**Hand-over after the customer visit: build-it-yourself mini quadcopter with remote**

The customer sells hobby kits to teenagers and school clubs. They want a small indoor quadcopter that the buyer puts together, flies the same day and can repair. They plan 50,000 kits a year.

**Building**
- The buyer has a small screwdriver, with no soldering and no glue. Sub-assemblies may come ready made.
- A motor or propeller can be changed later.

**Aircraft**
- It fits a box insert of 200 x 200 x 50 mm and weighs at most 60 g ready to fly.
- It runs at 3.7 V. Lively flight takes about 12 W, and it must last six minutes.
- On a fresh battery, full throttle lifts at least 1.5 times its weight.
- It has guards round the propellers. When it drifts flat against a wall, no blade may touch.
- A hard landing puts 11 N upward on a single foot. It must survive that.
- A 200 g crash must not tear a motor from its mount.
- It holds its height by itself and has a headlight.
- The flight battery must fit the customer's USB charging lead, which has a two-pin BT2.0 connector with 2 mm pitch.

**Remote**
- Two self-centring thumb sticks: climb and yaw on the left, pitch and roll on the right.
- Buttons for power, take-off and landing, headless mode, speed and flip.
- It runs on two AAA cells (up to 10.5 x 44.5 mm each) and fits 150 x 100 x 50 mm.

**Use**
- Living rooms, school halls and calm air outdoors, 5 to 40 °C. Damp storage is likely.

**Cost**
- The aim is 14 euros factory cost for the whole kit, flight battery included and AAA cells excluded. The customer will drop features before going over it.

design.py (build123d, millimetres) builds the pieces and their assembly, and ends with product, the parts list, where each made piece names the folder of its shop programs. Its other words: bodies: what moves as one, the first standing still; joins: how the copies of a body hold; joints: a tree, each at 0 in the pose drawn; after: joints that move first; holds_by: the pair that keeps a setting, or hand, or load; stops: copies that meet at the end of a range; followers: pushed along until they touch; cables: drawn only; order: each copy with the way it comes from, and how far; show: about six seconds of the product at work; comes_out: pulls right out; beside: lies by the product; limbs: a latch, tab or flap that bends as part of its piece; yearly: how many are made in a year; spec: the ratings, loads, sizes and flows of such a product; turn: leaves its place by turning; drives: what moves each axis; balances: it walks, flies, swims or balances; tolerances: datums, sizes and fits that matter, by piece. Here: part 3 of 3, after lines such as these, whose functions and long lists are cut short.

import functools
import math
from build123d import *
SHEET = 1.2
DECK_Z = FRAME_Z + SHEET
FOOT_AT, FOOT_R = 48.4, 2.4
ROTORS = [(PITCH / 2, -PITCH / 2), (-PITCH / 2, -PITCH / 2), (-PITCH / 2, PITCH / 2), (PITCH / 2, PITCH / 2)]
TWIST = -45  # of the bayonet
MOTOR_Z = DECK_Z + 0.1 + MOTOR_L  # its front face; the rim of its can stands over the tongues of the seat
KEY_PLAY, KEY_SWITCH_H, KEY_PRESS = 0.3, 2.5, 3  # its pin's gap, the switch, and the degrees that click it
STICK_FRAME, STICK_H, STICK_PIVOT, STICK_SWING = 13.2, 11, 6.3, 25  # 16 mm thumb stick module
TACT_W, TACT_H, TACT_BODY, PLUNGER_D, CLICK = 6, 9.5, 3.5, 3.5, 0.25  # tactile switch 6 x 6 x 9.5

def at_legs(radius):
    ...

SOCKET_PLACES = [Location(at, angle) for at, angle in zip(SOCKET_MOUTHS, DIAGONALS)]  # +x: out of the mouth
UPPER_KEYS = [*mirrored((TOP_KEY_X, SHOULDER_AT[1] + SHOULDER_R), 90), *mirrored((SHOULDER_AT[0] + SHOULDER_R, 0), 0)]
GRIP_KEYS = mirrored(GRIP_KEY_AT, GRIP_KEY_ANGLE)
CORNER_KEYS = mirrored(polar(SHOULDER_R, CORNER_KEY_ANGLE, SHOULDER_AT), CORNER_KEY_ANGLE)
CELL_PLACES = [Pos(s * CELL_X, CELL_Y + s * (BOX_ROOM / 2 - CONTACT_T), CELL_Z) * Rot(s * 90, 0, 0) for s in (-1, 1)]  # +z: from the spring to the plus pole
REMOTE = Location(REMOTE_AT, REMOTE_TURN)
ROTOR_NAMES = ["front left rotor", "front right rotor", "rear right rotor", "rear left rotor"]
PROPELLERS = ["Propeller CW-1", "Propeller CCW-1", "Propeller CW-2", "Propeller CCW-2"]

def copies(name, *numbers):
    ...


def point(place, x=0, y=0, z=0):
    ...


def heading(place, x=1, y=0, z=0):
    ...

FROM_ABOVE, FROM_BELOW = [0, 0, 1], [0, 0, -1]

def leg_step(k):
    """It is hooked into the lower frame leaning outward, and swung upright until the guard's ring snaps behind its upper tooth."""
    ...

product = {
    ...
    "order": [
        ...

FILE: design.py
        {"group": "flight board", "steps": [
            {"put": ["Flight board-1"]},
            {"put": ["Key switch body-1", "Key switch button-1"], "from": FROM_ABOVE, "travel": 5},
            {"put": copies("Motor socket", 1, 2, 3, 4), "from": FROM_ABOVE, "travel": 8},
            {"put": ["Battery socket-1", "Headlight-1"], "from": FROM_BELOW, "travel": 8}]},
        {"put": ["@flight board"], "from": FROM_ABOVE, "travel": 15},
        {"put": copies("Pod screw", 1, 2, 3, 4), "from": FROM_ABOVE, "travel": 8},
        {"group": "nose", "steps": [{"put": ["Nose-1"]}, {"put": ["Lens-1"], "from": [0, -1, 0], "travel": 6}]},
        {"put": ["@nose"], "path": [[0, 0, SHEET + 0.05], [0, -14, 0]]},
        {"group": "cover", "steps": [{"put": ["Pod cover-1"]}, {"put": ["Barometer foam-1"], "from": FROM_BELOW, "travel": 10}]},
        {"put": ["@cover"], "from": FROM_ABOVE, "travel": 12},
        {"put": copies("Pod screw", 5, 6), "from": FROM_ABOVE, "travel": 8},
        leg_step(0),
        {"put": ["Upper guard-1"], "path": [heading(at_legs(0)[0], -7), [0, 0, 10]]},
        *[leg_step(k) for k in (4, 2, 6, 1, 5, 3, 7)],
        *[step for k in range(4) for step in (
            {"group": f"drive {k + 1}", "steps": [
                {"put": [f"Motor holder-{k + 1}"]},
                {"put": [f"Motor can-{k + 1}", f"Motor shaft-{k + 1}"], "from": FROM_BELOW, "travel": 30},
                {"put": [PROPELLERS[k]], "from": FROM_ABOVE, "travel": 8}]},  # pressed on with the can's rear backed up, so that the frame is spared
            {"put": [f"@drive {k + 1}"], "from": FROM_ABOVE, "travel": 30, "turn": {"at": [*ROTORS[k], DECK_Z], "axis": [0, 0, 1], "angle": -TWIST}},
            {"put": [f"Motor plug-{k + 1}"], "from": heading(SOCKET_PLACES[k]), "travel": 9})],
        {"put": ["Battery-1", "Battery plug-1"], "from": [0, 1, 0], "travel": 45},
        {"group": "remote", "steps": [
            {"put": ["Radio board-1"]},
            *[{"put": [f"Tact body-{n}", f"Tact plunger-{n}"], "from": FROM_ABOVE, "travel": 5} for n in (1, 2, 3)],
            *[{"put": [f"Trigger body-{n}", f"Trigger plunger-{n}"], "from": FROM_ABOVE, "travel": 6} for n in (1, 2)],
            *[{"put": [f"Stick frame-{n}", f"Stick yoke-{n}", f"Stick stem-{n}"], "from": FROM_ABOVE, "travel": 6} for n in (1, 2)],
            {"put": ["Lamp-1"], "from": FROM_ABOVE, "travel": 6},
            {"group": "box", "steps": [{"put": ["Battery box-1"]}, {"put": ["Lid insert-1"], "from": FROM_BELOW, "travel": 12}]},
            {"put": ["@box"], "from": FROM_BELOW, "travel": 6},
            {"put": copies("Box screw", 1, 2), "from": FROM_ABOVE, "travel": 8},
            *[{"group": f"sprung contact {k + 1}", "steps": [{"put": [f"Cell contact-{n}"]}, {"put": [f"Cell spring-{k + 1}"], "from": heading(REMOTE * CELL_PLACES[k], 0, 0, 1), "travel": 3}]}
              for k, n in enumerate((1, 4))],
            {"put": ["@sprung contact 1", "@sprung contact 2", *copies("Cell contact", 2, 3)], "from": FROM_BELOW, "travel": 18},
            {"put": ["Rear plate-1"], "from": FROM_BELOW, "travel": 8},
            *[{"put": [f"Corner key-{k + 1}"], "from": heading(REMOTE * place), "travel": 21} for k, place in enumerate(CORNER_KEYS)],
            {"put": [*copies("Stick cap", 1, 2), "Power button-1", *copies("Small button", 1, 2), *copies("Guard foam", 1, 2)], "from": FROM_ABOVE, "travel": 15},
            {"group": "face", "steps": [{"put": ["Face plate-1"]}, {"put": copies("Stick bezel", 1, 2), "from": FROM_BELOW, "travel": 5}]},
            {"put": ["@face"], "from": FROM_ABOVE, "travel": 30},
            *[{"put": [f"Spacer key-{k + 1}"], "from": heading(REMOTE * place), "travel": 21} for k, place in enumerate(UPPER_KEYS + GRIP_KEYS)],
            {"put": copies("Cell", 1, 2), "from": FROM_BELOW, "travel": 15},
            {"put": ["Battery lid-1"], "path": [heading(REMOTE, 0, -1.2), [0, 0, -6]]},
            {"put": ["Lid screw-1"], "from": FROM_BELOW, "travel": 12}]},
        {"put": ["@remote"], "from": [0, -1, 0], "travel": 45},
    ],
    "show": [
        {"move": {"power key": KEY_PRESS, "power button": CLICK}, "seconds": 0.3},
        {"move": {"power key": 0, "power button": 0}, "light": True, "seconds": 0.3},
        *[{"move": {**sticks, **{name: hand * 360 * n for name, hand, n in zip(ROTOR_NAMES, (-1, 1, -1, 1), turns)}}, "seconds": 1.1, "steady": True} for sticks, turns in (
            ({"climb": -STICK_SWING}, (2, 2, 2, 2)),
            ({"climb": STICK_SWING}, (5, 5, 5, 5)),
            ({"climb": 0, "pitch": STICK_SWING}, (7, 7, 8, 8)),
            ({"pitch": 0, "roll": STICK_SWING}, (10, 9, 10, 11)),
            ({"roll": 0, "yaw": -STICK_SWING}, (13, 11, 13, 13)))],
    ],
    "spec": {"grams": 58, "volts": 3.7, "watts": 12, "run_hours": 0.1,
             "loads": [{"on": "Leg-1", "newtons": 11, "way": [0, 0, 1], "at": point(at_legs(FOOT_AT)[0])},  # a landing of 19 g on one foot
                       {"on": "Motor holder-1", "newtons": 7, "way": [1, 0, 0], "at": [*ROTORS[0], MOTOR_Z]}]},  # its motor in a crash of 200 g
}
